We want to sell a three-axis brushless camera gimbal to people who fly small hobby quadcopters and film with a bare action camera. The camera is 59 x 41 x 21 mm, weighs 74 g and has a 23 mm lens barrel. Their footage tilts with the aircraft and shakes with the propellers, and we want to cure both. The gimbal bolts under the belly on four M3 points: one pair 46.8 mm apart, the other 42.8 mm apart, square to the first and on the same centre. To clear the ground it can take 105 mm of height with the camera level. Without the camera it may weigh 230 g at most.

It has to hold the picture level while the aircraft banks 30° either way. The pilot pans 80° to each side and tilts from straight down to 40° up, at up to 100°/s, from two receiver channels. Power is 12 V from the three-cell flight battery. Owners should be able to tune it over micro USB without taking it apart. It flies in dry weather but lands in dust and grass, and it should survive a 20 g landing with the camera in.

Plan on 1,200 a year. I need it made for about €120, assembly included, with any tooling paid off in the first year. We're a small precision firm with sheet metal, printing, machining and an assembly bench. We also have regular suppliers for castings, plastics and rubber, springs, heat treatment, plating, circuit boards and motor parts.

---

**What the head has to carry**

I draw the gimbal upside down, standing on the plate that bolts to the aircraft, so "up" here means toward the ground in flight. With its cradle, board and pitch rotor, the camera comes to about 130 g. At 20 g that is 0.13 × 9.81 × 20 = 26 N. The whole head hanging on the yaw arm is about 210 g, or 41 N. Either force can come from any side. The motors mainly fight unbalance and friction, so balance decides the layout.

**Direct drive**

Geared servos would supply the torque, but their backlash would show in the picture. If the head is balanced, motors on the axes need no gears. At 100°/s a motor with 0.075 N·m/A generates only 1.75 × 0.075 = 0.13 V. I can therefore use a winding with many turns: 14.4 Ω, which stalls at 0.74 A on 12 V.

**One arm or a fork**

A fork round the camera would spare the pitch shaft its overhang. With the camera centred in it, though, the pitch motor's middle sits at least 46 mm out. The motor weighs roughly 40 g, so the far side needs about 40 × 46 / 33 = 56 g of arm and ballast. That takes a 200 g gimbal past 230 g.

I hold the camera at one end instead and let the motor be the ballast. The camera's middle lies 21 mm to one side of the roll axis (74 × 21 = 1,550 g·mm) and the motor's middle 38 mm to the other (about 1,500 g·mm). In the same way the roll motor sits behind the camera and balances it about yaw. The head's centre ends up about 4 mm behind the yaw axis. At 35° of tilt that costs 2.05 N × 4 mm × sin 35° = 4.7 mN·m.

**Finding the height for yaw**

Roll and pitch share one motor, all but its shaft. It is 28 mm across and 26.4 mm long, with a 22 x 8 mm stator. Sharing it gives 2,400 sets a year of one design, which helps the €120. A third one for yaw, 26.4 mm tall before it is mounted on anything, would use up practically all of the 105 mm.

So yaw gets a flat 28 x 5 mm stator inside a drum 38 mm across and 17.3 mm tall. The drum's lower half is a well milled in one piece with the sprung plate, and it serves as the motor's bell. A steel ring bonded inside carries the flux, which aluminium can't. Total height is 67.5 mm to the axes plus 27.2 mm to the cradle's lug, 94.7 mm.

Torque is the constant times 11.6 V over winding and path resistance:

- Roll and pitch: 0.075 × 11.6 / 15.6 = 56 mN·m at stall. I count on half, 28 mN·m, for continuous work, against an estimated 2 mN·m of unbalance.
- Yaw: 0.073 × 11.6 / 13.7 = 62 mN·m at stall, 31 mN·m continuous, against 4.7 mN·m.

**A 20 g landing, followed down to the yaw bearings**

The pitch shaft is 3 mm. I put all 26 N at the middle of camera and cradle, 41.7 mm from the middle of the inner bearing: 1,084 N·mm on a 2.65 mm³ section is 409 MPa. The roll shaft, also 3 mm, carries the head less its own rotor, about 35 N at 32 mm, which is slightly more. Both call for hardened 420 stainless, which yields well above 1,000 MPa. I keep the clip groove beyond the outer bearing, where the landing load doesn't bend the shaft.

The roll arm is 10 mm wide with a 2.3 mm web, and ribs stiffen its elbow. In the bare web beside the pitch motor, 26 N × 40 mm on 8.8 mm³ gives 118 MPa, and up to about 210 MPa where a countersunk screw hole leaves only 4.9 mm³. The yaw arm is a channel slanted at 48°. A sideways 41 N twists it with about 1,300 N·mm, or 65 MPa of shear in its 2 mm walls. Both arms are 7075-T6, with a yield near 500 MPa. Two M2 screws hold the yaw arm's foot, and a push along the roll axis loads each with 41 × 43.2 / 3.1 / 2 = 286 N; class 8.8 bears about 960 N.

The yaw bearings get the worst of it, because they stand only 6 mm apart, centre to centre. The upper one sees 41 × 56 / 6 = 383 N. A 687 bearing has a static rating of about 510 N, so I choose that size. Its 7 mm shaft can also be bored to 5 mm for the wires.

**Milled, turned, and few moulds**

Die casting would suit the cradle and the sprung plate at ten times the volume. If I assume €8,000 for a die, each shape carries €6.70 over 1,200 sets and still needs its seats and threads cut. The frame is therefore milled or turned aluminium, anodised black: 6061-T6 except for the two arms and the yaw shaft. Flux rings are turned from mild steel tube and zinc plated.

The silicone dampers do need a mould, but it makes 4,800 a year. They sit on a 46 mm square and button through 8.4 mm holes in both plates. Wound stators, magnets, bearings, clips, screws and cord are bought.

**Seven wires through a turning joint**

The controller board, 30.8 x 44.6 mm, closes the cradle's back, so the motion sensor moves with the camera. That means battery and radio leads must cross all three axes. A slip ring would cost height and money, and yaw turns only ±90°. Seven 0.8 mm wires make a 2.4 mm bundle. Under the disc it flattens into two rows, 3.2 x 1.5 mm, which can twist inside the 5 mm bore.

A lug under the yaw disc runs in a track in the well's rim and stops yaw just beyond 90°. It keeps the wires from winding up. It also gives the controller a reference at power-up, since there is no encoder. Roll and pitch are found from gravity. At roll and pitch the leads hang in slack loops round the roll motor. Silicone beads and bonded sleeves take their pull.

**Putting it together**

The roll and pitch motors are built first. They screw to the roll arm from inside, and the cradle clamps on the pitch shaft. The yaw stator goes into the well and is held by a circlip; then dampers and aircraft plate go on, and two safety cords are tied round both plates. The arm is screwed to the disc from below, the leads are drawn through, and the disc goes on with four screws.

The head slides into the yaw arm and takes one set screw. All five plugs are pressed onto the board in the open, and the board goes into the cradle with them. For service it comes out the same way once its four screws are out and the silicone bead is freed. Two screws and the lens ring release the camera.

**Against the brief**

The model that follows doesn't yet have the change I ask for under bank, and that holds up its release.

- Camera fit: met. The seat is 41.4 mm high, the ring 23.4 mm in bore, and a 2 mm foam pad takes up thickness.
- Aircraft holes: met, at 46.8 and 42.8 mm. The rubber flanges stand 1.5 mm proud of the plate, so four 1.5 mm spacers for a flat belly go in the box, with four M3 x 8 screws. On the 42.8 mm pair a 5.5 mm screw head doesn't quite pass the 38 mm drum, which leaves room for 4.8 mm, so two of the screws have their heads turned down to 4.5 mm. Spacers and screws aren't in the model yet.
- Height: met, 94.7 of 105 mm with the camera level.
- Mass: met, about 200 g against 230 g.
- Bank: met with the camera facing ahead, 35° one way and 45° the other. Beyond 35° the camera's free corner would come down on the yaw disc. Missed at full tilt with the camera panned to the side: the bank then comes on the pitch axis, and 30° of it leaves as little as 15° up or 60° down. The pitch axis must turn from 40 + 30 = 70° up to 90 + 30 = 120° down. For that the yaw arm has to stand further back, clear of the lens ring's tip, and so do the roll arm's rear leg and the roll motor close behind it; the yaw balance, the roll shaft's landing load and the leads' slack must then be worked out again.
- Pan: met, ±90° against 80°, which a 30° bank raises to 81°.
- Tilt: met with the aircraft level, 90° down and 45° up. Straight down is the end of the range, with nothing in hand until the change under bank.
- 100°/s: the motors have the voltage; tracking is to be tested.
- 12 V and two channels: met, except for a cold yaw stall. All motors stalled draw 2.4 A with the logic, behind a 3 A fuse. A yaw phase can take 0.98 A where its bridge gives 1 A. At 0 °C its copper lets through about 1.05 A, so the controller must cap yaw's output lower.
- Micro USB: to be tested. There is a slot for the plug in the cradle's wall, but the socket's mouth lies 1.8 mm inside the outer face, and common plugs must still reach home. If they don't, the wall has to be cut back round the slot.
- 20 g landing: to be tested. The yaw bearing has a factor of only 1.3. The small motor bearings see up to about 100 N, which I must check against the supplier's rating. The dampers hold by their flanges alone, without safety pins. If they tore out in flight, gimbal and camera would fall on whoever is below, so two cords tie the sprung plate to the aircraft plate. Each is a loop of 0.8 mm braided aramid through the slots of both plates, whose edges must be broken before anodising so that they don't cut it; the model still has them sharp. The loop is 39.8 mm round and would lie taut at 33.6 mm, which leaves the rubber 3.1 mm of travel. At 20 g the 0.27 kg on the rubber pulls with 0.27 × 9.81 × 20 = 53 N. I specify cord that breaks at 400 N; if the knot halves that, the loop's two strands still hold 400 N. The jerk at the end of the slack belongs in the landing test.
- Propeller shake: to be tested; it depends on the rubber, whose stiffness under 0.27 kg I must first work out against the propellers' frequency.
- Dust and grass: to be tested. Bearings are shielded, but the running gaps are 0.3 to 0.4 mm and unsealed. Each roll and pitch motor base has two unused screw holes that would let in more, so a drop of silicone closes them at the bench. If grass catches the open loops of lead, they need a cover.
- €120: not costed. The shared motor, bought windings and a frame without dies serve it, but machining, bought parts, assembly and the damper mould's share must be added up before release.

Two more things need measuring. All three flux rings are only 0.8 mm thick. Half a yaw magnet, 2.5 mm at about 1 T, asks for 3 T and half a roll or pitch magnet for 2.5 T, while steel saturates near 2 T. The torque margin should absorb that loss: with a third of the torque gone, yaw keeps 21 mN·m against 4.7 mN·m. The wires twisting in the yaw shaft also need a life test.

design.py (build123d, millimetres) builds the pieces and their assembly, and ends with product, the parts list, where each made piece names the folder of its shop programs. Its other words: bodies: what moves as one, the first standing still; joins: how the copies of a body hold; joints: a tree, each at 0 in the pose drawn; flexible: thin and springy; stops: copies that meet at the end of a range; cables: drawn only; order: each copy with the way it comes from, and how far; show: about six seconds of the product at work; stands: false if it is held, hung or bolted down; mounted: what a wall, door or bench holds; prop: only held or worked on; in_place: wound, tied or threaded where it sits; yearly: how many are made in a year; spec: the ratings, loads, sizes and flows of such a product; drives: what moves each axis; tools: tool points with their payload. Part 1 of 2:

FILE: design.py
"""Three-axis brushless gimbal for a bare action camera, standing on its aircraft plate."""
import math

from build123d import *


AXIS_HEIGHT = 67.5  # roll and pitch axes above the floor
PITCH_AHEAD = 6.7  # pitch axis ahead of the yaw axis
ROLL_FACE = 29.2  # roll motor's mounting face behind the yaw axis
PITCH_FACE = 25  # pitch motor's mounting face beside the roll axis
YAW_POSE, ROLL_POSE, PITCH_POSE = 18, 5.5, 2.5
YAW_RANGE, ROLL_RANGE, PITCH_RANGE = (-90, 90), (-35, 45), (-45, 90)  # beyond -35 of roll the camera's free corner would come down on the yaw disc
EDGE = 0.3  # edge breaks and lead-ins
GLUE = 0.04  # play of a bonded seat, taken off the shaft
THIN_LEAD_IN = 0.2  # in thin walls
PILOT_PLAY = 0.05  # of a spigot that only centres
BEARING_PRESS = 0.01  # an N7 seat, which only centres the outer ring: a shoulder takes its thrust
SLIDE = 0.02  # reamed hubs over the shafts, which keep the bearings' size
WIRE_D = 0.8  # silicone wire, 28 AWG

# Screws: thread pitch and clearance hole. All go in with removable threadlocker; the lens ring's two have a nylon patch instead
PITCHES = {1.6: 0.35, 2: 0.4, 2.5: 0.45}
CLEAR = {1.6: 1.8, 2: 2.2, 2.5: 2.7, 3: 3.2}
SINK = 2.24  # ISO 10642 head, in thread diameters
MOTOR_SCREW, SMALL_SCREW, BOARD_SCREW, SET_SCREW = 2.5, 2, 1.6, 2.5
SET_SCREW_LENGTH, SET_SCREW_KEY = 3, 1.3

# Dampers and their plates
DAMPER_REACH = 32.5  # four on a 46 mm square
DAMPER_ANGLES = (45, 135, 225, 315)
BALL_D, BALL_GAP, DAMPER_BORE = 14.6, 9, 4.7
FLANGE_D, FLANGE_T, FLANGE_ROUND = 12.4, 1.5, 0.5
BALL_WALL = 1.8
NECK_D = 8.4
PLATE_T, EYE_D = 2, 13
DAMPER_HEIGHT = 2 * (FLANGE_T + PLATE_T) + BALL_GAP
SPRUNG_TOP = DAMPER_HEIGHT - FLANGE_T
SPOKE_W, SPOKE_SLOT_W, SPOKE_SLOT = 9, 4, (16.5, 25.5)
CENTRE_D, CENTRE_HOLE = 30, 22
BRIDGE_R, BRIDGE_W = 23.4, 3.2
TONGUE_REACH, TONGUE_ROOT, MOUNT_BOSS_D = 21.4, 10.4, 6  # M3 holes for the aircraft, 46.8 and 42.8 apart
PLATE_BLEND = 1.7
SPRUNG_ARM_W, SPRUNG_SLOT_W, SPRUNG_SLOT, SPRUNG_BLEND = 8.6, 3.4, (20, 25.6), 3.3
CORD_D, CORD_REACH, CORD_SIDES = 0.8, 22.8, (-1.2, 6.6)  # safety cords: one side of each loop runs in the slots, the other beside the spokes, with 3 mm of slack

# Yaw drum: the well of the sprung plate, and the disc
DRUM_D, WELL_BOTTOM, DISC_BOTTOM, DISC_TOP = 38, 7, 14.8, 24.3
WELL_FLOOR, DISC_T, DISC_BORE = 1.6, 2.5, 35.6
DISC_FLAT, DISC_FLAT_BLEND = 17, 3.3  # a flat down the whole skirt clocks the disc on the motor's base
STOP_W, STOP_DEPTH, STOP_PLAY, LUG_ARC = 2.6, 1.2, 0.2, 10  # the yaw stop: a lug under the disc, in a track in the well's rim
DISC_SCREW_R = 9.5
LEAD_SLOT, LEAD_SLOT_Y, LEAD_SLOT_R = (6, 2.8), -15.8, 1.25  # through the disc, at the arm's foot
DISC_WAY_W, DISC_WAY_END, DISC_WAY_DEPTH, DIMPLE_D = 4.8, -7, 1.7, 8  # the feed's way under the disc, to the shaft's bore
FOOT_BEAD_R, FOOT_BEAD_Y, FOOT_BEAD_WALL = 3.5, -15.3, 0.25

# Yaw motor 2805, built into the drum; heights from the well's underside
YAW_MOTOR_H = DISC_TOP - DISC_T - WELL_BOTTOM
YAW_SHAFT_BORE, YAW_SHAFT_TOP, YAW_PILOT_D, YAW_PILOT_H = 5, 14.8, 9.5, 1.7
YAW_FLANGE_D, YAW_FLANGE_T, YAW_FLANGE_SCREW_R = 19, 2.3, 7.5
FEED_ANGLE, FEED_SLOT_W, FEED_SLEEVE_R, FEED_SLEEVE_LENGTH = 135, 4.2, 5, 6  # the feed leaves the flange along a spoke
YAW_RING_D, YAW_RING_BORE = 33.4, 31.8
YAW_BASE_T, YAW_BASE_RIM, YAW_BASE_PAD_D = 3.6, 1.8, 24
YAW_TUBE_D, YAW_SEAT_D, YAW_BASE_BORE = 16, 17, 12.7
BASE_WAY_DEPTH, BASE_WAY_OPEN = 2.2, -14  # the feed's way under the arm's foot; further out it is open to the coils
YAW_STATOR = dict(d=28, bore=YAW_TUBE_D, yoke=18.4, tooth=2.2, stack=5, coil=1.4)
YAW_STACK_Z, YAW_MAGNET_W, YAW_MAGNET_H = 3.6, 5, 7
# 41 N at the head puts up to 380 N on a yaw bearing, whose static rating is 510 N
YAW_BEARING, YAW_BEARING_SPAN = (7, 14, 5, 9.2), 6  # 687: bore, outside, width, inner ring
WAVE_T, WAVE_FREE, WAVE_FITTED = 0.12, 0.55, 0.3  # the wave washer preloads both yaw bearings with 7 N
CIRCLIP_GROOVE, CIRCLIP_GROOVE_W, CIRCLIP_T = 6.7, 0.9, 0.8  # DIN 471
YAW_BEARING_ZS = [YAW_PILOT_H + WAVE_FITTED + k * YAW_BEARING_SPAN for k in (0, 1)]
YAW_BEARING_TOP = YAW_BEARING_ZS[1] + YAW_BEARING[2]
YAW_BEARING_SEAT = YAW_BEARING[1] - BEARING_PRESS
YAW_MAGNET_Z = YAW_STACK_Z + (YAW_STATOR["stack"] - YAW_MAGNET_H) / 2

# Roll and pitch motors 2208, heights from the base's mounting face
MOTOR_D, MOTOR_H, BASE_H, RUNNING_GAP, CAP_H = 28, 26.4, 5.3, 0.4, 5.4
BASE_FLOOR, BASE_RECESS_D = 3.8, 25.6
BASE_POCKET_R, BASE_SKIN, BASE_SPOKE_W = (5.6, 12.7), 1, 5
BASE_HOLES = (19, 16)
LEAD_ANGLE, LEAD_Z, LEAD_HOLE, SLEEVE_LENGTH = 40, 3.2, 2.5, 6.5
SLEEVE_R, SLEEVE_WALL = 12.4, 0.3
TUBE_D, SEAT_D = 9.5, 11
CAN_BORE, CAN_LEAD_IN, CAP_BORE = 26.4, 0.5, 24.7
CAP_POCKET_R, CAP_POCKET_DEPTH, CAP_SPOKE_W = (3.6, 12.2), 4.4, 5
CAP_ACCESS_D, CAP_SCREW_Z = 3.2, 3
CAP_THREAD_R = 6
STATOR = dict(d=22, bore=TUBE_D, yoke=12, tooth=1.7, stack=8, coil=2)
STACK_Z, MAGNET_W, MAGNET_H = 6.6, 4, 9
SLOTS, POLES, AIR_GAP = 12, 14, 0.3
COMB_H, COMB_PLAY, COMB_R = 0.6, 0.1, 0.8  # each magnet stands between two teeth of the cap or the well
SHAFT_D = 3
FLAT_DEPTH, FLAT_LENGTH = 0.3, 3.4  # for the set screws of hub and cap
# A shaft's end and the middle of the hub's flat, below the mounting face, and the angle from that flat to the cap's
ROLL_SHAFT, PITCH_SHAFT = dict(out=8.4, flat=5, turn=90), dict(out=13, flat=8.5, turn=-94)
BEARING = (3, 7, 3, 4.3)  # 683: bore, outside, width, inner ring
BEARING_PROUD = 0.8  # the inner bearing centres the motor in the arm
BEARING_SEAT, BASE_BORE = BEARING[1] - BEARING_PRESS, 6
CLIP = (2.3, 6)  # DIN 6799: groove, outside
CLIP_T, CLIP_GROOVE_W, WASHER_T = 0.6, 0.65, 0.3
SPACER_D, SPACER_BORE = 4.5, 3.1
CAP_Z = MOTOR_H - CAP_H
CAN_Z = BASE_H + RUNNING_GAP
CLIP_Z = CAP_Z - CLIP_T  # the groove lies beyond the outer bearing, where the shaft is not bent
TUBE_TOP = CLIP_Z - WASHER_T
MAGNET_Z = STACK_Z + (STATOR["stack"] - MAGNET_H) / 2
CAP_SPIGOT = CAP_Z - MAGNET_Z - MAGNET_H + COMB_H

# Both arms are channels of one width
ARM_W, GROOVE_W = 10, 6
YAW_ARM_REAR, YAW_ARM_FRONT, FOOT_REAR, FOOT_FRONT = -26.6, -21.8, -16, -9
ARM_SLANT, FOOT_REAR_H, FOOT_FRONT_H, YAW_ARM_BLEND = 48, 3.4, 2.7, 3.3
YAW_GROOVE_DEPTH, YAW_GROOVE_R, YAW_GROOVE_TOP, FOOT_GROOVE_Y = 2.8, 6, 30, -14.4
WINDOW_W, WINDOW_SPAN = 4, (22, 31)
FOOT_SCREW_X, FOOT_SCREW_Y, FOOT_THREAD, FOOT_DRILL = 2.7, -12.1, 3.8, 4.5
TENON_W, TENON_H = 3.6, 0.6  # under the foot and round both screws, it sets the arm square on the disc
WEB_T, ROLL_ARM_INSIDE_R, ROLL_ARM_OUTSIDE_R, RIB_BLEND = 2.3, 3, 5, 2.1
RIB_REAR, RIB_SIDE, RIB_START, RIB_END = -32.7, 27.7, 19.3, -11.8
ARM_TIP, ARM_TIP_CHAMFER = 4, 1.5  # beyond the outer screws
RIB_HOLE_D, RIB_HOLE_X, RIB_HOLE_Y, RIB_HOLE_STEP = 2, 26.1, -13.1, 4
RIB_HOLES = [(21.5, -31), (24.9, -29.5)] + [(RIB_HOLE_X, RIB_HOLE_Y - k * RIB_HOLE_STEP) for k in range(4)]
ARM_PILOT_D = 7.1  # takes the 683 bearing's outer ring

# Camera: the standard 59 x 41 x 21 action camera body with a 23 mm lens barrel
CAMERA_W, CAMERA_H, CAMERA_T, CAMERA_R = 59, 41, 21, 3
CAMERA_END, CAMERA_BACK = 8.4, -7.7
LENS_D, LENS_LENGTH, LENS_Z = 23, 9.3, -6.5
DOOR_INSET, DOOR_H, SEAM_W, LATCH_NOTCH = 3.6, 37.6, 0.5, (1.2, 3, 31)
GRIP_STEP, GRIP_W, GRIP_DEPTH, GRIP_MARGIN = 1.6, 0.3, 0.15, 1.5
CAMERA_FRONT = CAMERA_BACK + CAMERA_T

# Cradle, about the pitch axis; x from the roll axis
CRADLE_X, CRADLE_W, CRADLE_H, CRADLE_R = -5, 34, 47, 2.5
CRADLE_BACK, CRADLE_FRONT = -13.6, CAMERA_FRONT  # the lens ring seats on the lugs and the camera alike
SEAT_H, SEAT_R, SEAT_PLAY, SEAT_FLOOR = 41.4, 2.85, 0.1, 0.9
PAD_T, PAD_SQUEEZE, PAD_W, PAD_H = 2, 0.65, 28, 38  # drawn free, and squeezed by a third; a camera 0.5 thinner is still clamped
LUG_TOP, LUG_BACK, LUG_WIDTHS, LUG_R, LUG_SCREW_Z = 27.2, 7.7, (10.4, 5.8), 2.5, 25.1
HUB_T, HUB_ROOT, HUB_TIP, HUB_END, HUB_GAP, CRADLE_BLEND = 6.4, 13.6, 7.8, 20, 0.3, 3.3
HUB_SCREW_X = PITCH_FACE - PITCH_SHAFT["flat"]
BAY_BACK, BAY_TOP, BAY_R, BAY_HUB_R, LIP_R = -2, 16.8, 4, 2.1, 2.5
BOARD_W, BOARD_H, BOARD_T, BOARD_R, BOARD_PLAY = 30.8, 44.6, 1, 1, 0.2
BOARD_SCREWS = (26, 40)
LEDGE, POST, POCKET_R, BOARD_THREAD, BOARD_DRILL = 0.4, 4.2, 1.7, 2.55, 3.1
USB_X, USB_SLOT, USB_NOTCH, USB_NOTCH_DEPTH = 2.3, (10, 2.6), 11, 1.3
USB_SIZE, USB_MOUTH = (7.5, 5.9, 2.45), 21.7  # micro B socket
USB_FRONT_LEG, USB_REAR_LEG = dict(x=4, y=18.6, pad=1.9), dict(x=2.3, y=15.6, pad=1.4)
LEG_D, LEG_HOLE, SOLDER_H = 0.7, 0.9, 0.4
# Molex Pico-EZmate: each plug is pressed into its socket from above, and its wires leave along the board
WAY_PITCH, SOCKET_BACK, SOCKET_MOUTH, SOCKET_H, SOCKET_WALL = 1.2, 2, 2.5, 1.4, 0.6
PLUG_LENGTH, PLUG_T, PLUG_Z, PLUG_GRIP = 3.9, 1.2, 0.95, 0.02
MOTOR_WAYS, FEED_WAYS = 3, 4
SOCKET_X, SOCKET_Z, SOCKET_STEP = 11.6, -7.8, 6.5  # the three motors' sockets
BATTERY_SOCKET, RADIO_SOCKET = (11.3, 6.6), (-10.8, 14.9)
HARNESS_WINDOW, HARNESS_GAP, BEAD_T = 18.4, (-16, -3), 1.2  # the window is open to the back, so the board lifts out with its leads
FUSE_D, FUSE_LENGTH = 2.8, 7.1  # in the battery lead
RING_T, RING_BORE, RING_D, RING_TIP_R, RING_SLOT_W, RING_SLOT = 2.5, 23.4, 29, 3, 4, (9, 20)
CRADLE_SIDE = CRADLE_X + CRADLE_W / 2
SEAT_Y = CAMERA_BACK - PAD_T + PAD_SQUEEZE
SEAT_END = CAMERA_END + SEAT_PLAY
BOARD_Y = CRADLE_BACK + BOARD_T
POCKET_Y = SEAT_Y - SEAT_FLOOR
BOSS_END = PITCH_FACE - WEB_T - HUB_GAP
SPACER_T = WEB_T + HUB_GAP - BEARING_PROUD

ON_Z = (Align.CENTER, Align.CENTER, Align.MIN)
UNDER_Z = (Align.CENTER, Align.CENTER, Align.MAX)
DRILL_POINT = 0.5 / math.tan(math.radians(59))  # height of a 118 degree point, in diameters


def polar(r, angle):
    return r * math.cos(math.radians(angle)), r * math.sin(math.radians(angle))


def across_y(y):
    """The plane at y on which a sketch is drawn in x and z; it looks toward -y."""
    return Plane.XZ.offset(-y)


def rims(part, d, *heights):
    """The circular edges of diameter d about the z axis, at the given heights."""
    circles = part.edges().filter_by(GeomType.CIRCLE)
    return [e for e in circles if abs(2 * e.radius - d) < 1e-3 and math.hypot(e.arc_center.X, e.arc_center.Y) < 1e-3 and any(abs(e.arc_center.Z - z) < 1e-3 for z in heights)]


def corners(sketch, *points):
    """The sketch's vertices that lie nearest to the given points."""
    return [min(sketch.vertices(), key=lambda v: math.dist((v.X, v.Y), p)) for p in points]


def blind_thread(d, thread, drill):
    """The room of a blind tapped hole, from z = 0 upward."""
    core = d - PITCHES[d]
    with BuildPart(mode=Mode.PRIVATE) as hole:
        with BuildSketch(Plane.XZ):
            Polygon((0, 0), (d / 2, 0), (d / 2, thread), (core / 2, thread), (core / 2, drill), (0, drill + core * DRILL_POINT), align=None)
        revolve(axis=Axis.Z)
    return hole.part


# ---------------------------------------------------------------- damper mount

def aircraft_plate_outline():
    with BuildSketch(mode=Mode.PRIVATE) as outline:
        Circle(BRIDGE_R + BRIDGE_W / 2)
        Circle(BRIDGE_R - BRIDGE_W / 2, mode=Mode.SUBTRACT)
        for side in (1, -1):  # bridges only between the side spokes
            Polygon((0, 0), (side * DAMPER_REACH, side * DAMPER_REACH), (-side * DAMPER_REACH, side * DAMPER_REACH), align=None, mode=Mode.SUBTRACT)
        Circle(CENTRE_D / 2)
        for angle in DAMPER_ANGLES[:2]:
            Rectangle(2 * DAMPER_REACH, SPOKE_W, rotation=angle)
        with PolarLocations(DAMPER_REACH, 4, DAMPER_ANGLES[0]):
            Circle(EYE_D / 2)
        with PolarLocations(BRIDGE_R, 2):
            Circle(MOUNT_BOSS_D / 2)
        for side in (1, -1):
            with BuildSketch(mode=Mode.PRIVATE) as tongue:
                with Locations((0, side * TONGUE_REACH)):
                    Circle(MOUNT_BOSS_D / 2)
                lean = math.degrees(math.asin((TONGUE_ROOT - MOUNT_BOSS_D) / 2 / TONGUE_REACH))
                tip, root = polar(MOUNT_BOSS_D / 2, lean), polar(TONGUE_ROOT / 2, lean)
                Polygon(*[(side * x, side * y) for x, y in (root, (tip[0], TONGUE_REACH + tip[1]), (-tip[0], TONGUE_REACH + tip[1]), (-root[0], root[1]))], align=None)
            add(tongue.sketch)
        fillet([v for v in outline.vertices() if sharp(outline.sketch, v)], PLATE_BLEND)
    return outline.sketch


def sharp(sketch, vertex):
    """Whether two edges of the sketch meet at an angle in this vertex."""
    point = Vector(vertex)
    ways = [e.tangent_at(end) for e in sketch.edges() for end in (0, 1) if (e.position_at(end) - point).length < 1e-4]
    return len(ways) == 2 and abs(ways[0].dot(ways[1])) < 0.999


def spoke_slots(span, width):
    with BuildSketch(mode=Mode.PRIVATE) as slots:
        with PolarLocations(sum(span) / 2, 4, DAMPER_ANGLES[0]):
            SlotOverall(span[1] - span[0], width)
    return slots.sketch


MOUNT_HOLES = [(BRIDGE_R, 0), (0, TONGUE_REACH), (-BRIDGE_R, 0), (0, -TONGUE_REACH)]


def make_aircraft_plate():
    with BuildPart() as plate:
        extrude(aircraft_plate_outline(), amount=PLATE_T, dir=(0, 0, 1))
        extrude(spoke_slots(SPOKE_SLOT, SPOKE_SLOT_W), amount=PLATE_T, mode=Mode.SUBTRACT)
        Hole(CENTRE_HOLE / 2)
        with PolarLocations(DAMPER_REACH, 4, DAMPER_ANGLES[0]):
            Hole(NECK_D / 2)
        with Locations(*MOUNT_HOLES):
            Hole(CLEAR[3] / 2)
    return plate.part


def damper_hollow():
    with BuildSketch(mode=Mode.PRIVATE) as hollow:
        Circle(BALL_D / 2 - BALL_WALL)
        Rectangle(BALL_D, BALL_GAP - 2 * BALL_WALL, mode=Mode.INTERSECT)
    return hollow.sketch


def make_damper():
    with BuildPart() as damper:
        with BuildSketch(Plane.XZ) as section:
            Circle(BALL_D / 2)
            Rectangle(BALL_D, BALL_GAP, mode=Mode.INTERSECT)
            Rectangle(NECK_D, DAMPER_HEIGHT)
            with GridLocations(0, DAMPER_HEIGHT - FLANGE_T, 1, 2):
                Rectangle(FLANGE_D, FLANGE_T)
            fillet([v for v in section.vertices() if abs(v.Y) > DAMPER_HEIGHT / 2 - 0.01], FLANGE_ROUND)
            add(damper_hollow(), mode=Mode.SUBTRACT)
            Rectangle(DAMPER_BORE, DAMPER_HEIGHT, mode=Mode.SUBTRACT)
            split(bisect_by=Plane.YZ)
        revolve(axis=Axis.Z)
    return damper.part


def sprung_plate_outline():
    with BuildSketch(mode=Mode.PRIVATE) as outline:
        Circle(DRUM_D / 2)
        for angle in DAMPER_ANGLES[:2]:
            Rectangle(2 * DAMPER_REACH, SPRUNG_ARM_W, rotation=angle)
        with PolarLocations(DAMPER_REACH, 4, DAMPER_ANGLES[0]):
            Circle(EYE_D / 2)
        fillet([v for v in outline.vertices() if sharp(outline.sketch, v)], SPRUNG_BLEND)
    return outline.sketch


WELL_H = SPRUNG_TOP - WELL_BOTTOM
WELL_BORE, WELL_FLOOR_D = YAW_RING_D + GLUE, YAW_STATOR["d"] + 2 * AIR_GAP
FLANGE_SCREWS = [polar(YAW_FLANGE_SCREW_R, angle) for angle in (0, 90, 180, 270)]


def stop_arc(arc, width):
    """Along the well's bore, and evenly about +y."""
    with BuildSketch(mode=Mode.PRIVATE) as slot:
        with BuildLine(mode=Mode.PRIVATE):
            line = CenterArc((0, 0), YAW_RING_D / 2, 90 - arc / 2, arc)
        SlotArc(line, width)
    return slot.sketch


def stop_track():
    """The lug meets its ends just beyond the yaw range."""
    return stop_arc(YAW_RANGE[1] - YAW_RANGE[0] + LUG_ARC, STOP_W)


def yaw_magnet_seat():
    """On +x, between two teeth of the well's comb."""
    with BuildSketch(mode=Mode.PRIVATE) as seat:
        Rectangle(WELL_BORE, YAW_MAGNET_W + COMB_PLAY, align=(Align.MIN, Align.CENTER))
        Circle(WELL_BORE / 2, mode=Mode.INTERSECT)
        fillet(seat.vertices().group_by(Axis.X)[-1], COMB_R)
        Circle(YAW_BASE_PAD_D / 2, mode=Mode.SUBTRACT)
    return seat.sketch


def make_sprung_plate():
    """z = 0 is the arms' top face. The well is the yaw motor's bell: the flux ring rests on the teeth of its comb."""
    with BuildPart() as plate:
        Cylinder(DRUM_D / 2, WELL_H, align=UNDER_Z)
        chamfer(rims(plate, DRUM_D, -WELL_H), EDGE)
        extrude(sprung_plate_outline(), amount=PLATE_T, dir=(0, 0, -1))
        Cylinder(WELL_BORE / 2, WELL_H - YAW_MAGNET_Z - COMB_H, align=UNDER_Z, mode=Mode.SUBTRACT)
        Cylinder(WELL_FLOOR_D / 2, WELL_H - WELL_FLOOR, align=UNDER_Z, mode=Mode.SUBTRACT)
        chamfer(rims(plate, WELL_BORE, 0), EDGE)
        with BuildSketch(Plane.XY.offset(YAW_MAGNET_Z - WELL_H)):
            with PolarLocations(0, POLES):
                add(yaw_magnet_seat())
        extrude(amount=COMB_H, mode=Mode.SUBTRACT)
        extrude(stop_track(), amount=STOP_DEPTH, dir=(0, 0, -1), mode=Mode.SUBTRACT)
        extrude(spoke_slots(SPRUNG_SLOT, SPRUNG_SLOT_W), amount=-PLATE_T, mode=Mode.SUBTRACT)
        with PolarLocations(DAMPER_REACH, 4, DAMPER_ANGLES[0]):
            Hole(NECK_D / 2)
        Hole(YAW_PILOT_D / 2)
        chamfer(rims(plate, YAW_PILOT_D, -WELL_H), EDGE)
        with Locations(*[(x, y, WELL_FLOOR - WELL_H) for x, y in FLANGE_SCREWS]):
            CounterSinkHole(CLEAR[SMALL_SCREW] / 2, SINK * SMALL_SCREW / 2, WELL_FLOOR, 90)
    return plate.part


# ---------------------------------------------------------------- yaw motor and disc

YAW_RING_H = YAW_MAGNET_H - COMB_H


def make_yaw_flux_ring():
    with BuildPart() as ring:
        Cylinder(YAW_RING_D / 2, YAW_RING_H, align=ON_Z)
        Hole(YAW_RING_BORE / 2)
        chamfer(rims(ring, YAW_RING_BORE, YAW_RING_H) + rims(ring, YAW_RING_D, 0), THIN_LEAD_IN)
    return ring.part


def feed_slot():
    """In the shaft's flange, from the bore outward."""
    with BuildSketch(mode=Mode.PRIVATE) as slot:
        with Locations(polar(YAW_FLANGE_D / 2, FEED_ANGLE)):
            SlotCenterToCenter(YAW_FLANGE_D, FEED_SLOT_W, rotation=FEED_ANGLE)
    return slot.sketch


def make_yaw_shaft():
    """Hollow for the feed. Its flange is screwed under the well, and its pilot is the wave washer's seat."""
    d, pilot = YAW_BEARING[0], YAW_PILOT_D - PILOT_PLAY
    with BuildPart() as shaft:
        Cylinder(YAW_FLANGE_D / 2, YAW_FLANGE_T, align=UNDER_Z)
        Cylinder(pilot / 2, YAW_PILOT_H, align=ON_Z)
        Cylinder(d / 2, YAW_SHAFT_TOP, align=ON_Z)
        Hole(YAW_SHAFT_BORE / 2)
        chamfer(rims(shaft, d, YAW_SHAFT_TOP) + rims(shaft, YAW_SHAFT_BORE, YAW_SHAFT_TOP) + rims(shaft, YAW_FLANGE_D, -YAW_FLANGE_T), EDGE)
        with BuildSketch(Plane.XY.offset(YAW_BEARING_TOP + CIRCLIP_T)):
            Circle(d)
            Circle(CIRCLIP_GROOVE / 2, mode=Mode.SUBTRACT)
        extrude(amount=-CIRCLIP_GROOVE_W, mode=Mode.SUBTRACT)
        extrude(feed_slot(), amount=YAW_FLANGE_T, dir=(0, 0, -1), mode=Mode.SUBTRACT)
        with Locations(*FLANGE_SCREWS):
            Hole(SMALL_SCREW / 2)
    return shaft.part


def base_way(end):
    """As wide as the disc's slot, from outside the rim to a round end about y = end."""
    with BuildSketch(mode=Mode.PRIVATE) as way:
        SlotCenterPoint((0, -DRUM_D / 2), (0, end), LEAD_SLOT[0])
    return way.sketch


def make_yaw_motor_base():
    """Heights as in the motor; the mounting face is on top."""
    rim, seat, foot = DISC_BORE - PILOT_PLAY, YAW_BEARING_SEAT, YAW_BEARING_ZS[0]
    top = Plane.XY.offset(YAW_MOTOR_H)
    with BuildPart() as base:
        with Locations(top):
            Cylinder(rim / 2, YAW_BASE_RIM, align=UNDER_Z)
            Cylinder(YAW_BASE_PAD_D / 2, YAW_BASE_T, align=UNDER_Z)
            Cylinder(YAW_SEAT_D / 2, YAW_MOTOR_H - YAW_STACK_Z - YAW_STATOR["stack"], align=UNDER_Z)
            Cylinder((YAW_TUBE_D - GLUE) / 2, YAW_MOTOR_H - foot, align=UNDER_Z)
        with Locations((0, DISC_FLAT - PILOT_PLAY, YAW_MOTOR_H)):
            Box(rim, rim, YAW_BASE_RIM, align=(Align.CENTER, Align.MIN, Align.MAX), mode=Mode.SUBTRACT)
        chamfer(base.edges().group_by(Axis.Z)[-1], EDGE)
        Hole(YAW_BASE_BORE / 2)
        with Locations((0, 0, YAW_BEARING_ZS[1])):
            Cylinder(seat / 2, YAW_MOTOR_H, align=ON_Z, mode=Mode.SUBTRACT)
        with Locations((0, 0, foot)):
            Cylinder(seat / 2, YAW_BEARING[2], align=ON_Z, mode=Mode.SUBTRACT)
        chamfer(rims(base, YAW_TUBE_D - GLUE, foot) + rims(base, seat, foot, YAW_MOTOR_H), EDGE)
        extrude(top * base_way(0), amount=BASE_WAY_DEPTH, dir=(0, 0, -1), mode=Mode.SUBTRACT)
        extrude(top * base_way(BASE_WAY_OPEN), amount=YAW_BASE_T, dir=(0, 0, -1), mode=Mode.SUBTRACT)
        with Locations(top):
            with PolarLocations(DISC_SCREW_R, 4, 45):
                Hole(MOTOR_SCREW / 2, YAW_BASE_T)
    return base.part


DISC_H = DISC_TOP - DISC_BOTTOM
LUG_H = DISC_BOTTOM - SPRUNG_TOP + STOP_DEPTH - EDGE
FOOT_SCREWS = [(-FOOT_SCREW_X, FOOT_SCREW_Y), (FOOT_SCREW_X, FOOT_SCREW_Y)]


def disc_hollow():
    with BuildSketch(mode=Mode.PRIVATE) as hollow:
        Circle(DISC_BORE / 2)
        with Locations((0, DISC_FLAT)):
            Rectangle(DRUM_D, DRUM_D, align=(Align.CENTER, Align.MIN), mode=Mode.SUBTRACT)
        fillet([v for v in hollow.vertices() if sharp(hollow.sketch, v)], DISC_FLAT_BLEND)
    return hollow.sketch


def stop_lug():
    """It stands on the skirt, behind the flat."""
    with BuildSketch(mode=Mode.PRIVATE) as lug:
        add(stop_arc(LUG_ARC, STOP_W - 2 * STOP_PLAY))
        with Locations((0, DISC_FLAT)):
            Rectangle(DRUM_D, DRUM_D, align=(Align.CENTER, Align.MIN), mode=Mode.INTERSECT)
    return lug.sketch


def disc_way():
    with BuildSketch(mode=Mode.PRIVATE) as way:
        Circle(DIMPLE_D / 2)
        SlotCenterPoint((0, DISC_WAY_END / 2), (0, DISC_WAY_END), DISC_WAY_W)
    return way.sketch


def lead_slot(lining=0):
    with BuildSketch(mode=Mode.PRIVATE) as slot:
        with Locations((0, LEAD_SLOT_Y)):
            RectangleRounded(*[size - 2 * lining for size in LEAD_SLOT], LEAD_SLOT_R - lining)
    return slot.sketch


def foot_tenon(play=0):
    with BuildSketch(mode=Mode.PRIVATE) as tenon:
        SlotCenterPoint((0, FOOT_SCREW_Y), FOOT_SCREWS[1], TENON_W - play)
    return tenon.sketch


def make_yaw_disc():
    """z = 0 is the top face."""
    roof, edge = Plane.XY.offset(-DISC_T), Plane.XY.offset(-DISC_H)
    with BuildPart() as disc:
        Cylinder(DRUM_D / 2, DISC_H, align=UNDER_Z)
        chamfer(rims(disc, DRUM_D, 0, -DISC_H), EDGE)
        extrude(roof * disc_hollow(), amount=DISC_H, dir=(0, 0, -1), mode=Mode.SUBTRACT)
        extrude(edge * stop_lug(), amount=LUG_H, dir=(0, 0, -1))
        extrude(roof * disc_way(), amount=DISC_WAY_DEPTH, dir=(0, 0, 1), mode=Mode.SUBTRACT)
        extrude(lead_slot(), amount=DISC_T, dir=(0, 0, -1), mode=Mode.SUBTRACT)
        extrude(foot_tenon(), amount=TENON_H, dir=(0, 0, -1), mode=Mode.SUBTRACT)
        with PolarLocations(DISC_SCREW_R, 4, 45):
            Hole(CLEAR[MOTOR_SCREW] / 2)
        with Locations(*[Location((x, y, -DISC_T), (180, 0, 0)) for x, y in FOOT_SCREWS]):
            CounterSinkHole(CLEAR[SMALL_SCREW] / 2, SINK * SMALL_SCREW / 2, DISC_T, 90)
    return disc.part


# ---------------------------------------------------------------- arms

HEAD_Z = AXIS_HEIGHT - DISC_TOP
HEAD_SCREW_Y = ROLL_SHAFT["flat"] - ROLL_FACE
RISE = math.tan(math.radians(ARM_SLANT))


def yaw_arm_profile():
    """Seen from the side, in y and z."""
    knees = [(FOOT_FRONT, FOOT_FRONT_H), (YAW_ARM_FRONT, FOOT_FRONT_H + (FOOT_FRONT - YAW_ARM_FRONT) * RISE),
             (YAW_ARM_REAR, FOOT_REAR_H + (FOOT_REAR - YAW_ARM_REAR) * RISE), (FOOT_REAR, FOOT_REAR_H)]
    top = HEAD_Z + ARM_W / 2
    with BuildSketch(mode=Mode.PRIVATE) as profile:
        Polygon((FOOT_FRONT, 0), *knees[:2], (YAW_ARM_FRONT, top), (YAW_ARM_REAR, top), *knees[2:], (FOOT_REAR, 0), align=None)
        fillet(corners(profile, *knees), YAW_ARM_BLEND)
    return profile.sketch


def yaw_groove_line():
    """The wire channel is all that lies within YAW_GROOVE_R of this line, in y and z."""
    off = YAW_GROOVE_R - YAW_GROOVE_DEPTH
    height = lambda y: FOOT_REAR_H + (FOOT_REAR - y) * RISE - off / math.cos(math.radians(ARM_SLANT))
    low, high = FOOT_GROOVE_Y - YAW_GROOVE_R, YAW_ARM_REAR - off
    return [(low, -YAW_GROOVE_R), (low, height(low)), (high, height(high)), (high, YAW_GROOVE_TOP)]


def upright_slot(span, width):
    with BuildSketch(mode=Mode.PRIVATE) as slot:
        with Locations((0, sum(span) / 2)):
            SlotOverall(span[1] - span[0], width, rotation=90)
    return slot.sketch


def yaw_arm_window():
    return upright_slot(WINDOW_SPAN, WINDOW_W)


def make_yaw_arm():
    """z = 0 is the sole of the foot, on the yaw axis."""
    line = yaw_groove_line()
    with BuildPart() as arm:
        extrude(Plane.YZ * yaw_arm_profile(), amount=ARM_W / 2, both=True)
        with BuildSketch(across_y(0)):  # round head
            with Locations((0, HEAD_Z)):
                Rectangle(2 * ARM_W, ARM_W, align=(Align.CENTER, Align.MIN))
                Circle(ARM_W / 2, mode=Mode.SUBTRACT)
            add(yaw_arm_window())
        extrude(amount=ROLL_FACE, mode=Mode.SUBTRACT)
        with BuildSketch(Plane.YZ):
            for a, b in zip(line, line[1:]):
                SlotCenterPoint((Vector(a) + Vector(b)) / 2, b, 2 * YAW_GROOVE_R)
        extrude(amount=GROOVE_W / 2, both=True, mode=Mode.SUBTRACT)
        with Locations(Plane((0, YAW_ARM_REAR, HEAD_Z), z_dir=(0, -1, 0))):
            CounterSinkHole((SHAFT_D + SLIDE) / 2, SHAFT_D / 2 + EDGE, YAW_ARM_FRONT - YAW_ARM_REAR, 90)
        with Locations((0, HEAD_SCREW_Y, HEAD_Z)):
            Cylinder(SET_SCREW / 2, ARM_W, align=ON_Z, mode=Mode.SUBTRACT)
        extrude(foot_tenon(PILOT_PLAY), amount=TENON_H, dir=(0, 0, -1))
        chamfer(arm.edges().group_by(Axis.Z)[0], THIN_LEAD_IN)
        with Locations(*[(x, y, -TENON_H) for x, y in FOOT_SCREWS]):
            add(blind_thread(SMALL_SCREW, FOOT_THREAD, FOOT_DRILL), mode=Mode.SUBTRACT)
    return arm.part


ROLL_TIP = -BASE_HOLES[1] / 2 - ARM_TIP
PITCH_TIP = PITCH_AHEAD + BASE_HOLES[0] / 2 + ARM_TIP
ROLL_ARM_PILOTS = [Plane((0, -ROLL_FACE, 0), z_dir=(0, -1, 0)), Plane((PITCH_FACE, PITCH_AHEAD, 0), z_dir=(1, 0, 0))]
ROLL_ARM_SCREWS = [Plane((x, WEB_T - ROLL_FACE, 0), z_dir=(0, 1, 0)) for x in (-BASE_HOLES[1] / 2, BASE_HOLES[1] / 2)] + [
    Plane((PITCH_FACE - WEB_T, PITCH_AHEAD + y, 0), z_dir=(-1, 0, 0)) for y in (-BASE_HOLES[0] / 2, BASE_HOLES[0] / 2)]


def roll_arm_outline(ribs):
    """Seen from above: the web alone, or with the ribs round its elbow."""
    inside, elbow = (PITCH_FACE - WEB_T, WEB_T - ROLL_FACE), (PITCH_FACE, -ROLL_FACE)
    outer = [(RIB_START, -ROLL_FACE), (RIB_START, RIB_REAR), (RIB_SIDE, RIB_REAR), (RIB_SIDE, RIB_END), (PITCH_FACE, RIB_END)] if ribs else [elbow]
    with BuildSketch(mode=Mode.PRIVATE) as outline:
        Polygon((ROLL_TIP, -ROLL_FACE), *outer, (PITCH_FACE, PITCH_TIP), (inside[0], PITCH_TIP), inside, (ROLL_TIP, inside[1]), align=None)
        fillet(corners(outline, inside), ROLL_ARM_INSIDE_R)
        if ribs:
            fillet(corners(outline, outer[2]), ROLL_ARM_OUTSIDE_R)
            fillet(corners(outline, outer[0], outer[4]), RIB_BLEND)
        else:
            fillet(corners(outline, elbow), ROLL_ARM_INSIDE_R + WEB_T)
    return outline.sketch


def make_roll_arm():
    """The origin lies where the yaw axis crosses the roll axis."""
    with BuildPart() as arm:
        extrude(roll_arm_outline(ribs=True), amount=ARM_W / 2, both=True)
        extrude(roll_arm_outline(ribs=True) - roll_arm_outline(ribs=False), amount=GROOVE_W / 2, both=True, mode=Mode.SUBTRACT)
        tips = arm.edges().filter_by(Axis.Y).group_by(Axis.X)[0] + arm.edges().filter_by(Axis.X).group_by(Axis.Y)[-1]
        chamfer(tips, ARM_TIP_CHAMFER)
        with Locations(*RIB_HOLES):
            Hole(RIB_HOLE_D / 2)
        with Locations(*ROLL_ARM_PILOTS):
            CounterSinkHole(ARM_PILOT_D / 2, ARM_PILOT_D / 2 + THIN_LEAD_IN, WEB_T, 90)
        with Locations(*ROLL_ARM_SCREWS):
            CounterSinkHole(CLEAR[MOTOR_SCREW] / 2, SINK * MOTOR_SCREW / 2, WEB_T, 90)
    return arm.part


# ---------------------------------------------------------------- roll and pitch motors

BASE_SCREWS = [(BASE_HOLES[0] / 2, 0), (0, BASE_HOLES[1] / 2), (-BASE_HOLES[0] / 2, 0), (0, -BASE_HOLES[1] / 2)]  # each motor uses two, and sealant closes the others
LEAD_PLANE = Plane((0, 0, LEAD_Z), x_dir=(0, 0, 1), z_dir=(*polar(1, LEAD_ANGLE), 0))


def base_pockets():
    """Lighten the base, and leave a spoke for each screw."""
    with BuildSketch(mode=Mode.PRIVATE) as pockets:
        Circle(BASE_POCKET_R[1])
        Circle(BASE_POCKET_R[0], mode=Mode.SUBTRACT)
        for turn in (0, 90):
            Rectangle(MOTOR_D, BASE_SPOKE_W, rotation=turn, mode=Mode.SUBTRACT)
        fillet(pockets.vertices(), RIB_BLEND)
    return pockets.sketch


def make_motor_base():
    outside, width = BEARING_SEAT, BEARING[2]
    with BuildPart() as base:
        Cylinder(MOTOR_D / 2, BASE_H, align=ON_Z)
        with Locations((0, 0, BASE_FLOOR)):
            Cylinder(BASE_RECESS_D / 2, BASE_H, align=ON_Z, mode=Mode.SUBTRACT)
        extrude(Plane.XY.offset(BASE_SKIN) * base_pockets(), amount=BASE_H, dir=(0, 0, 1), mode=Mode.SUBTRACT)
        Cylinder(SEAT_D / 2, STACK_Z, align=ON_Z)
        Cylinder((TUBE_D - GLUE) / 2, TUBE_TOP, align=ON_Z)
        Hole(BASE_BORE / 2)
        with Locations((0, 0, -BEARING_PROUD), (0, 0, TUBE_TOP - width)):
            Cylinder(outside / 2, width, align=ON_Z, mode=Mode.SUBTRACT)
        chamfer(rims(base, MOTOR_D, 0) + rims(base, TUBE_D - GLUE, TUBE_TOP) + rims(base, outside, 0, TUBE_TOP), EDGE)
        with Locations(*BASE_SCREWS):
            Hole(MOTOR_SCREW / 2)
        with Locations(LEAD_PLANE.offset(SLEEVE_R)):
            Cylinder(LEAD_HOLE / 2, MOTOR_D, align=ON_Z, mode=Mode.SUBTRACT)
    return base.part


def make_motor_can():
    with BuildPart() as can:
        Cylinder(MOTOR_D / 2, CAP_Z - CAN_Z, align=ON_Z)
        Hole(CAN_BORE / 2)
        chamfer(rims(can, MOTOR_D, 0, CAP_Z - CAN_Z), EDGE / 2)
        chamfer(rims(can, CAN_BORE, CAP_Z - CAN_Z), THIN_LEAD_IN)
        Cone(CAN_BORE / 2 + THIN_LEAD_IN, CAN_BORE / 2, CAN_LEAD_IN, align=ON_Z, mode=Mode.SUBTRACT)  # for the magnets
    return can.part


def cap_pocket():
    """Lightens the cap, and leaves a spoke for the set screw."""
    with BuildSketch(mode=Mode.PRIVATE) as pocket:
        Circle(CAP_POCKET_R[1])
        Circle(CAP_POCKET_R[0], mode=Mode.SUBTRACT)
        Rectangle(MOTOR_D, CAP_SPOKE_W, align=(Align.MIN, Align.CENTER), mode=Mode.SUBTRACT)
        fillet([v for v in pocket.vertices() if sharp(pocket.sketch, v)], RIB_BLEND)
    return pocket.sketch


def make_motor_cap():
    """z = 0 is the shoulder that the can meets. The spigot ends in the comb that spaces the magnets."""
    with BuildPart() as cap:
        Cylinder(MOTOR_D / 2, CAP_H, align=ON_Z)
        with BuildSketch():
            Circle((CAN_BORE - GLUE) / 2)
            Circle(CAP_BORE / 2, mode=Mode.SUBTRACT)
        extrude(amount=-CAP_SPIGOT)
        Hole((SHAFT_D + SLIDE) / 2)
        chamfer(rims(cap, MOTOR_D, CAP_H) + rims(cap, CAN_BORE - GLUE, -CAP_SPIGOT) + rims(cap, SHAFT_D + SLIDE, 0, CAP_H), EDGE)
        with BuildSketch(Plane.XY.offset(-CAP_SPIGOT)):
            with PolarLocations(CAN_BORE / 2, POLES):
                Rectangle(MAGNET_W, MAGNET_W + COMB_PLAY)
        extrude(amount=COMB_H, mode=Mode.SUBTRACT)
        extrude(cap_pocket(), amount=CAP_POCKET_DEPTH, dir=(0, 0, 1), mode=Mode.SUBTRACT)
        with Locations(Plane((0, 0, CAP_SCREW_Z), z_dir=(1, 0, 0))):
            Cylinder(SET_SCREW / 2, MOTOR_D, align=ON_Z, mode=Mode.SUBTRACT)
        with Locations(Plane((MOTOR_D / 2, 0, CAP_SCREW_Z), z_dir=(1, 0, 0))):
            CounterSinkHole(CAP_ACCESS_D / 2, CAP_ACCESS_D / 2 + EDGE, MOTOR_D / 2 - CAP_THREAD_R, 90)
    return cap.part


def motor_shaft(out, flat, turn):
    """Heights as in the motor; the hub's flat looks toward +x."""
    d = SHAFT_D
    with BuildPart() as shaft:
        with Locations((0, 0, -out)):
            Cylinder(d / 2, out + MOTOR_H, align=ON_Z)
        chamfer(rims(shaft, d, -out, MOTOR_H), EDGE)
        with BuildSketch(Plane.XY.offset(CLIP_Z + CLIP_T)):
            Circle(d)
            Circle(CLIP[0] / 2, mode=Mode.SUBTRACT)
        extrude(amount=-CLIP_GROOVE_W, mode=Mode.SUBTRACT)
        with Locations(*[Rot(0, 0, angle) * Pos(d / 2 - FLAT_DEPTH, 0, z) for angle, z in ((0, -flat), (turn, CAP_Z + CAP_SCREW_Z))]):
            Box(d, d, FLAT_LENGTH, align=(Align.MIN, Align.CENTER, Align.CENTER), mode=Mode.SUBTRACT)
    return shaft.part


def make_roll_shaft():
    return motor_shaft(**ROLL_SHAFT)


def make_pitch_shaft():
    return motor_shaft(**PITCH_SHAFT)


def make_spacer():
    """A 5 N weight presses the hub against it while the set screw is tightened, which takes the end play out of the bearings."""
    with BuildPart() as spacer:
        Cylinder(SPACER_D / 2, SPACER_T, align=ON_Z)
        Hole(SPACER_BORE / 2)
    return spacer.part


# ---------------------------------------------------------------- cradle

def cradle_outline(lugs=False, hub=False):
    """Seen from behind, in x and z."""
    with BuildSketch(mode=Mode.PRIVATE) as outline:
        with Locations((CRADLE_X, 0)):
            RectangleRounded(CRADLE_W, CRADLE_H, CRADLE_R)
        for side in (1, -1) if lugs else ():
            root, top = [[(CRADLE_X + way * w / 2, side * z) for way in (side, -side)] for w, z in zip(LUG_WIDTHS, (CRADLE_H / 2, LUG_TOP))]
            Polygon(root[0], *top, root[1], align=None)
            fillet(corners(outline, *root), CRADLE_BLEND)
            fillet(corners(outline, *top), LUG_R)
        if hub:
            root = [(CRADLE_SIDE, HUB_ROOT / 2), (CRADLE_SIDE, -HUB_ROOT / 2)]
            Polygon(*root, (HUB_END, -HUB_TIP / 2), (HUB_END, HUB_TIP / 2), align=None)
            fillet(corners(outline, *root), CRADLE_BLEND)
    return outline.sketch


def camera_seat():
    """In x and z; it is open toward the camera's free end."""
    with BuildSketch(mode=Mode.PRIVATE) as seat:
        with Locations((SEAT_END, 0)):
            RectangleRounded(CRADLE_W + SEAT_R, SEAT_H, SEAT_R, align=(Align.MAX, Align.CENTER))
    return seat.sketch


def side_bays():
    """What is cut from the hub's wall to free the camera's end, in y and z."""
    half = [(HUB_T / 2, HUB_ROOT / 2), (BAY_BACK, HUB_ROOT / 2), (BAY_BACK, BAY_TOP), (CRADLE_FRONT, BAY_TOP), (CRADLE_FRONT, LUG_TOP), (CRADLE_FRONT + 2 * BAY_R, LUG_TOP)]
    with BuildSketch(mode=Mode.PRIVATE) as bays:
        Polygon(*half[::-1], *[(y, -z) for y, z in half], align=None)
        for (y, z), r in zip(half[1:4], (BAY_HUB_R, BAY_R, LIP_R)):
            fillet(corners(bays, (y, z), (y, -z)), r)
    return bays.sketch


def board_recess():
    with BuildSketch(mode=Mode.PRIVATE) as recess:
        with Locations((CRADLE_X, 0)):
            RectangleRounded(BOARD_W + 2 * BOARD_PLAY, BOARD_H + 2 * BOARD_PLAY, BOARD_R)
    return recess.sketch


def board_pocket():
    """The room for the board's parts, between four screw posts, in x and z."""
    with BuildSketch(mode=Mode.PRIVATE) as pocket:
        with Locations((CRADLE_X, 0)):
            Rectangle(BOARD_W - 2 * LEDGE, BOARD_H - 2 * LEDGE)
            with GridLocations(BOARD_W, BOARD_H, 2, 2):
                Rectangle(2 * POST, 2 * POST, mode=Mode.SUBTRACT)
        fillet(pocket.vertices(), POCKET_R)
    return pocket.sketch


BOARD_HOLES = [(x * BOARD_SCREWS[0] / 2, z * BOARD_SCREWS[1] / 2) for x in (-1, 1) for z in (-1, 1)]
HUB_SCREW_DEPTH = (HUB_TIP + (HUB_END - HUB_SCREW_X) * (HUB_ROOT - HUB_TIP) / (HUB_END - CRADLE_SIDE)) / 2


def usb_slot():
    """In x and y, for the shell of a micro B plug."""
    with BuildSketch(mode=Mode.PRIVATE) as slot:
        with Locations((CRADLE_X + USB_X, BOARD_Y + USB_SLOT[1] / 2)):
            SlotOverall(*USB_SLOT)
    return slot.sketch


def harness_window():
    """In y and z, for the leads."""
    with BuildSketch(mode=Mode.PRIVATE) as window:
        with Locations(((BOARD_Y + POCKET_Y) / 2, SOCKET_Z)):
            SlotOverall(HARNESS_WINDOW, POCKET_Y - BOARD_Y, rotation=90)
    return window.sketch


def harness_gap():
    """In x and z: it opens the window to the back."""
    with BuildSketch(mode=Mode.PRIVATE) as gap:
        with Locations((CRADLE_X - CRADLE_W / 2 + 1, sum(HARNESS_GAP) / 2)):
            RectangleRounded(6, HARNESS_GAP[1] - HARNESS_GAP[0], POCKET_R)
    return gap.sketch


def make_cradle():
    """x is the pitch axis, and x = 0 lies on the roll axis."""
    with BuildPart() as cradle:
        extrude(across_y(CRADLE_FRONT) * cradle_outline(), amount=CRADLE_FRONT - CRADLE_BACK, dir=(0, -1, 0))
        chamfer(cradle.edges().group_by(Axis.Y)[0], EDGE)
        extrude(across_y(CRADLE_FRONT) * cradle_outline(lugs=True), amount=CRADLE_FRONT - LUG_BACK, dir=(0, -1, 0))
        extrude(across_y(0) * cradle_outline(hub=True), amount=HUB_T / 2, both=True)
        with BuildSketch(Plane.YZ.offset(HUB_END)):
            Circle(HUB_T / 2 - EDGE)
        extrude(amount=BOSS_END - HUB_END)
        extrude(across_y(SEAT_Y) * camera_seat(), amount=CRADLE_FRONT - SEAT_Y, dir=(0, 1, 0), mode=Mode.SUBTRACT)
        extrude(Plane.YZ.offset(SEAT_END) * side_bays(), amount=HUB_END - SEAT_END, dir=(1, 0, 0), mode=Mode.SUBTRACT)
        extrude(across_y(CRADLE_BACK) * board_recess(), amount=BOARD_T, dir=(0, 1, 0), mode=Mode.SUBTRACT)
        extrude(across_y(CRADLE_BACK) * board_pocket(), amount=POCKET_Y - CRADLE_BACK, dir=(0, 1, 0), mode=Mode.SUBTRACT)
        extrude(Plane.YZ.offset(CRADLE_X - CRADLE_W / 2) * harness_window(), amount=POST, mode=Mode.SUBTRACT)
        extrude(across_y(CRADLE_BACK) * harness_gap(), amount=BOARD_T + PLUG_Z, dir=(0, 1, 0), mode=Mode.SUBTRACT)
        extrude(Plane.XY.offset(CRADLE_H / 2) * usb_slot(), amount=-POST, mode=Mode.SUBTRACT)
        with Locations(*[Plane((CRADLE_X + x, BOARD_Y, z), z_dir=(0, 1, 0)) for x, z in BOARD_HOLES]):
            add(blind_thread(BOARD_SCREW, BOARD_THREAD, BOARD_DRILL), mode=Mode.SUBTRACT)
        with Locations(*[Plane((CRADLE_X, CRADLE_FRONT, z), z_dir=(0, 1, 0)) for z in (LUG_SCREW_Z, -LUG_SCREW_Z)]):
            Hole(SMALL_SCREW / 2, CRADLE_FRONT - LUG_BACK)
        with Locations(Plane.YZ.offset(BOSS_END)):
            CounterSinkHole((SHAFT_D + SLIDE) / 2, SHAFT_D / 2 + EDGE, BOSS_END - SEAT_END, 90)
        with Locations((HUB_SCREW_X, 0, 0)):
            Cylinder(SET_SCREW / 2, HUB_ROOT, align=UNDER_Z, mode=Mode.SUBTRACT)
    return cradle.part


def lens_ring_outline():
    """A ring round the lens, drawn out to a tip at each of the cradle's lugs."""
    with BuildSketch(mode=Mode.PRIVATE) as outline:
        with Locations((0, LENS_Z)):
            Circle(RING_D / 2)
        for z in (LUG_TOP - RING_TIP_R, RING_TIP_R - LUG_TOP):
            lean = math.degrees(math.asin((RING_D / 2 - RING_TIP_R) / (z - LENS_Z)))
            root, tip = polar(RING_D / 2, lean), polar(RING_TIP_R, lean)
            points = [(root[0], LENS_Z + root[1]), (tip[0], z + tip[1]), (-tip[0], z + tip[1]), (-root[0], LENS_Z + root[1])]
            Polygon(*points[::1 if z > 0 else -1], align=None)
            with Locations((0, z)):
                Circle(RING_TIP_R)
    return outline.sketch


def lens_ring_slot():
    return upright_slot(RING_SLOT, RING_SLOT_W)


def make_lens_ring():
    with BuildPart() as ring:
        extrude(lens_ring_outline(), amount=RING_T, dir=(0, 0, 1))
        with Locations((0, LENS_Z)):
            Hole(RING_BORE / 2)
        with Locations((0, LUG_SCREW_Z), (0, -LUG_SCREW_Z)):
            Hole(CLEAR[SMALL_SCREW] / 2)
        extrude(lens_ring_slot(), amount=RING_T, mode=Mode.SUBTRACT)
    return ring.part


def make_camera_pad():
    with BuildPart() as pad:
        with BuildSketch():
            RectangleRounded(PAD_W, PAD_H, CAMERA_R)
        extrude(amount=PAD_T)
    return pad.part


def board_outline():
    """Seen from the side of the parts: the USB socket is at the top, the motors' sockets on the right."""
    top, floor = BOARD_H / 2, BOARD_H / 2 - USB_NOTCH_DEPTH
    notch = [(-USB_X - USB_NOTCH / 2, top), (-USB_X - USB_NOTCH / 2 + USB_NOTCH_DEPTH, floor), (-USB_X + USB_NOTCH / 2 - USB_NOTCH_DEPTH, floor), (-USB_X + USB_NOTCH / 2, top)]
    with BuildSketch(mode=Mode.PRIVATE) as outline:
        RectangleRounded(BOARD_W, BOARD_H, BOARD_R)
        Polygon(*notch, align=None, mode=Mode.SUBTRACT)
        fillet(corners(outline, *notch[1:3]), BOARD_R)
    return outline.sketch


def usb_legs(*kinds):
    """Their places on the board."""
    return [(side * leg["x"] - USB_X, leg["y"]) for leg in kinds for side in (-1, 1)]


def make_controller_board():
    with BuildPart() as board:
        extrude(board_outline(), amount=BOARD_T, dir=(0, 0, 1))
        with Locations(*BOARD_HOLES):
            Hole(CLEAR[BOARD_SCREW] / 2)
        with Locations(*usb_legs(USB_FRONT_LEG, USB_REAR_LEG)):
            Hole(LEG_HOLE / 2)
    return board.part

# ---------------------------------------------------------------- bought parts

def make_stator_stack(d, bore, yoke, tooth, stack, coil):
    shoe, opening = 0.8, 1.4
    with BuildPart() as iron:
        with BuildSketch():
            Circle(d / 2)
            Circle(d / 2 - shoe, mode=Mode.SUBTRACT)
            with PolarLocations(d / 2, SLOTS, 180 / SLOTS):
                Rectangle(4 * shoe, opening, mode=Mode.SUBTRACT)
            with PolarLocations(0, SLOTS):
                Rectangle(d / 2 - shoe / 2, tooth, align=(Align.MIN, Align.CENTER))
            Circle(yoke / 2)
            Circle(bore / 2, mode=Mode.SUBTRACT)
        extrude(amount=stack)
        chamfer(rims(iron, bore, 0, stack), EDGE)
    return iron.part


def make_winding(d, bore, yoke, tooth, stack, coil):
    """Twelve coils and the ring of wire that joins them in star."""
    inner, outer, wedge = yoke / 2 + 0.1, d / 2 - 1.25, 2 * math.tan(math.pi / SLOTS)
    with BuildPart() as one:
        for r, rise in ((inner, 0.7 * coil), (outer, coil)):
            with BuildSketch(Plane((r, 0, stack / 2), x_dir=(0, 1, 0), z_dir=(1, 0, 0))):
                RectangleRounded(r * wedge - 0.3, stack + 2 * rise, 0.8 * rise)
        loft()
        Box(d, tooth, stack, align=ON_Z, mode=Mode.SUBTRACT)
    with BuildPart() as winding:
        with PolarLocations(0, SLOTS):
            add(one.part)
        with BuildSketch(Plane.XY.offset(-0.3)):
            Circle(inner + 1.2)
            Circle(inner + 0.4, mode=Mode.SUBTRACT)
        extrude(amount=-0.5)
    return winding.part


def make_magnet(stator_d, ring_bore, width, height):
    """An arc with parallel sides, on +x."""
    with BuildPart() as magnet:
        with BuildSketch():
            Circle((ring_bore - GLUE) / 2)
            Circle(stator_d / 2 + AIR_GAP, mode=Mode.SUBTRACT)
            Rectangle(ring_bore, width, align=(Align.MIN, Align.CENTER), mode=Mode.INTERSECT)
        extrude(amount=height)
    return magnet.part


def make_inner_ring(bore, outside, width, inner):
    with BuildPart() as ring:
        Cylinder(inner / 2, width, align=ON_Z)
        Hole(bore / 2)
    return ring.part


def make_outer_ring(bore, outside, width, inner):
    """With the shields and balls."""
    with BuildPart() as ring:
        Cylinder(outside / 2, width, align=ON_Z)
        chamfer(rims(ring, outside, 0, width), EDGE)
        Hole(inner / 2 + 0.15)
        with Locations((0, 0, 0), (0, 0, width)):  # the shields lie below the ring's faces
            Cylinder(0.44 * outside, 0.08 * width, mode=Mode.SUBTRACT)
    return ring.part


def make_washer(bore, outside, width, inner):
    """As wide as the bearing's inner ring."""
    with BuildPart() as washer:
        Cylinder(inner / 2 + 0.1, WASHER_T, align=ON_Z)
        Hole(bore / 2 + 0.025)
    return washer.part


def make_wave_washer():
    """Drawn at its working height; as wide as the yaw bearing's inner ring."""
    wave = (WAVE_FITTED - WAVE_T) / 2
    rim = lambda d: Edge.make_spline([(*polar(d / 2, a), wave + polar(wave, 3 * a)[0]) for a in range(0, 360, 10)], periodic=True)
    with BuildPart() as washer:
        extrude(Face.make_surface_from_curves(rim(YAW_BEARING[0] + 0.2), rim(YAW_BEARING[3])), amount=WAVE_T, dir=(0, 0, 1))
    return washer.part


def make_circlip():
    """DIN 471 for a 7 mm shaft; its lugs look toward +y."""
    inner, back, lug, lug_w, gap, eye = CIRCLIP_GROOVE / 2, 1.4, 3.1, 2.4, 1.6, 1.2
    with BuildPart() as clip:
        with BuildSketch():
            with Locations((0, -0.2 * back)):
                Circle(inner + 0.8 * back)
            Rectangle(gap + 2 * lug_w, inner + lug, align=(Align.CENTER, Align.MIN))
            Circle(inner + lug, mode=Mode.INTERSECT)
            Circle(inner, mode=Mode.SUBTRACT)
            Rectangle(gap, inner + 2 * lug, align=(Align.CENTER, Align.MIN), mode=Mode.SUBTRACT)
            with Locations(*[(side * (gap + lug_w) / 2, inner + lug / 2 - 0.2) for side in (-1, 1)]):
                Circle(eye / 2, mode=Mode.SUBTRACT)
        extrude(amount=CIRCLIP_T)
    return clip.part


def make_e_clip(groove, outside):
    """Its mouth looks toward +x."""
    throat = 0.42 * groove
    with BuildPart() as clip:
        with BuildSketch():
            Circle(outside / 2)
            Circle(groove / 2, mode=Mode.SUBTRACT)
            Polygon((0, -throat), (groove / 2, -throat), (outside / 2, -0.6 * groove), (outside / 2, 0.6 * groove), (groove / 2, throat), (0, throat), align=None, mode=Mode.SUBTRACT)
        extrude(amount=CLIP_T)
    return clip.part


def make_button_screw(d, length, head, high, key):
    with BuildPart() as screw:
        with BuildSketch(Plane.XZ):
            with BuildLine():
                Polyline((0.2 * head, high), (0, high), (0, -length), (0.38 * d, -length), (d / 2, 0.12 * d - length), (d / 2, 0), (head / 2, 0), (head / 2, 0.15 * high))
                RadiusArc((head / 2, 0.15 * high), (0.2 * head, high), -0.55 * head)
            make_face()
        revolve(axis=Axis.Z)
        with BuildSketch(Plane.XY.offset(high)):
            RegularPolygon(key / 2, 6, major_radius=False)
        extrude(amount=-0.6 * high, mode=Mode.SUBTRACT)
    return screw.part


def make_pan_screw(d, length, head, high):
    with BuildPart() as screw:
        Cylinder(head / 2, high, align=ON_Z)
        fillet(rims(screw, head, high), 0.55 * high)
        Cylinder(d / 2, length, align=UNDER_Z)
        chamfer(rims(screw, d, -length), 0.12 * d)
        with BuildSketch(Plane.XY.offset(high)):
            for turn in (0, 90):
                Rectangle(0.52 * head, 0.12 * head, rotation=turn)
        extrude(amount=-0.6 * high, mode=Mode.SUBTRACT)
    return screw.part


def make_countersunk_screw(d, length, key):
    with BuildPart() as screw:
        Cone(d / 2, SINK * d / 2, (SINK - 1) * d / 2, align=UNDER_Z)
        Cylinder(d / 2, length, align=UNDER_Z)
        chamfer(rims(screw, d, -length), 0.1 * d)
        with BuildSketch():
            RegularPolygon(key / 2, 6, major_radius=False)
        extrude(amount=-0.44 * d, mode=Mode.SUBTRACT)
    return screw.part


def make_set_screw():
    with BuildPart() as screw:
        Cylinder(SET_SCREW / 2, SET_SCREW_LENGTH, align=UNDER_Z)
        chamfer(rims(screw, SET_SCREW, -SET_SCREW_LENGTH), 0.12 * SET_SCREW)
        with BuildSketch():
            RegularPolygon(SET_SCREW_KEY / 2, 6, major_radius=False)
        extrude(amount=-0.4 * SET_SCREW_LENGTH, mode=Mode.SUBTRACT)
    return screw.part


def make_sleeve(hole, length):
    """Shrunk onto a lead and bonded into the hole that it passes."""
    with BuildPart() as sleeve:
        Cylinder((hole - GLUE) / 2, length, align=ON_Z)
        Hole(hole / 2 - SLEEVE_WALL)
    return sleeve.part
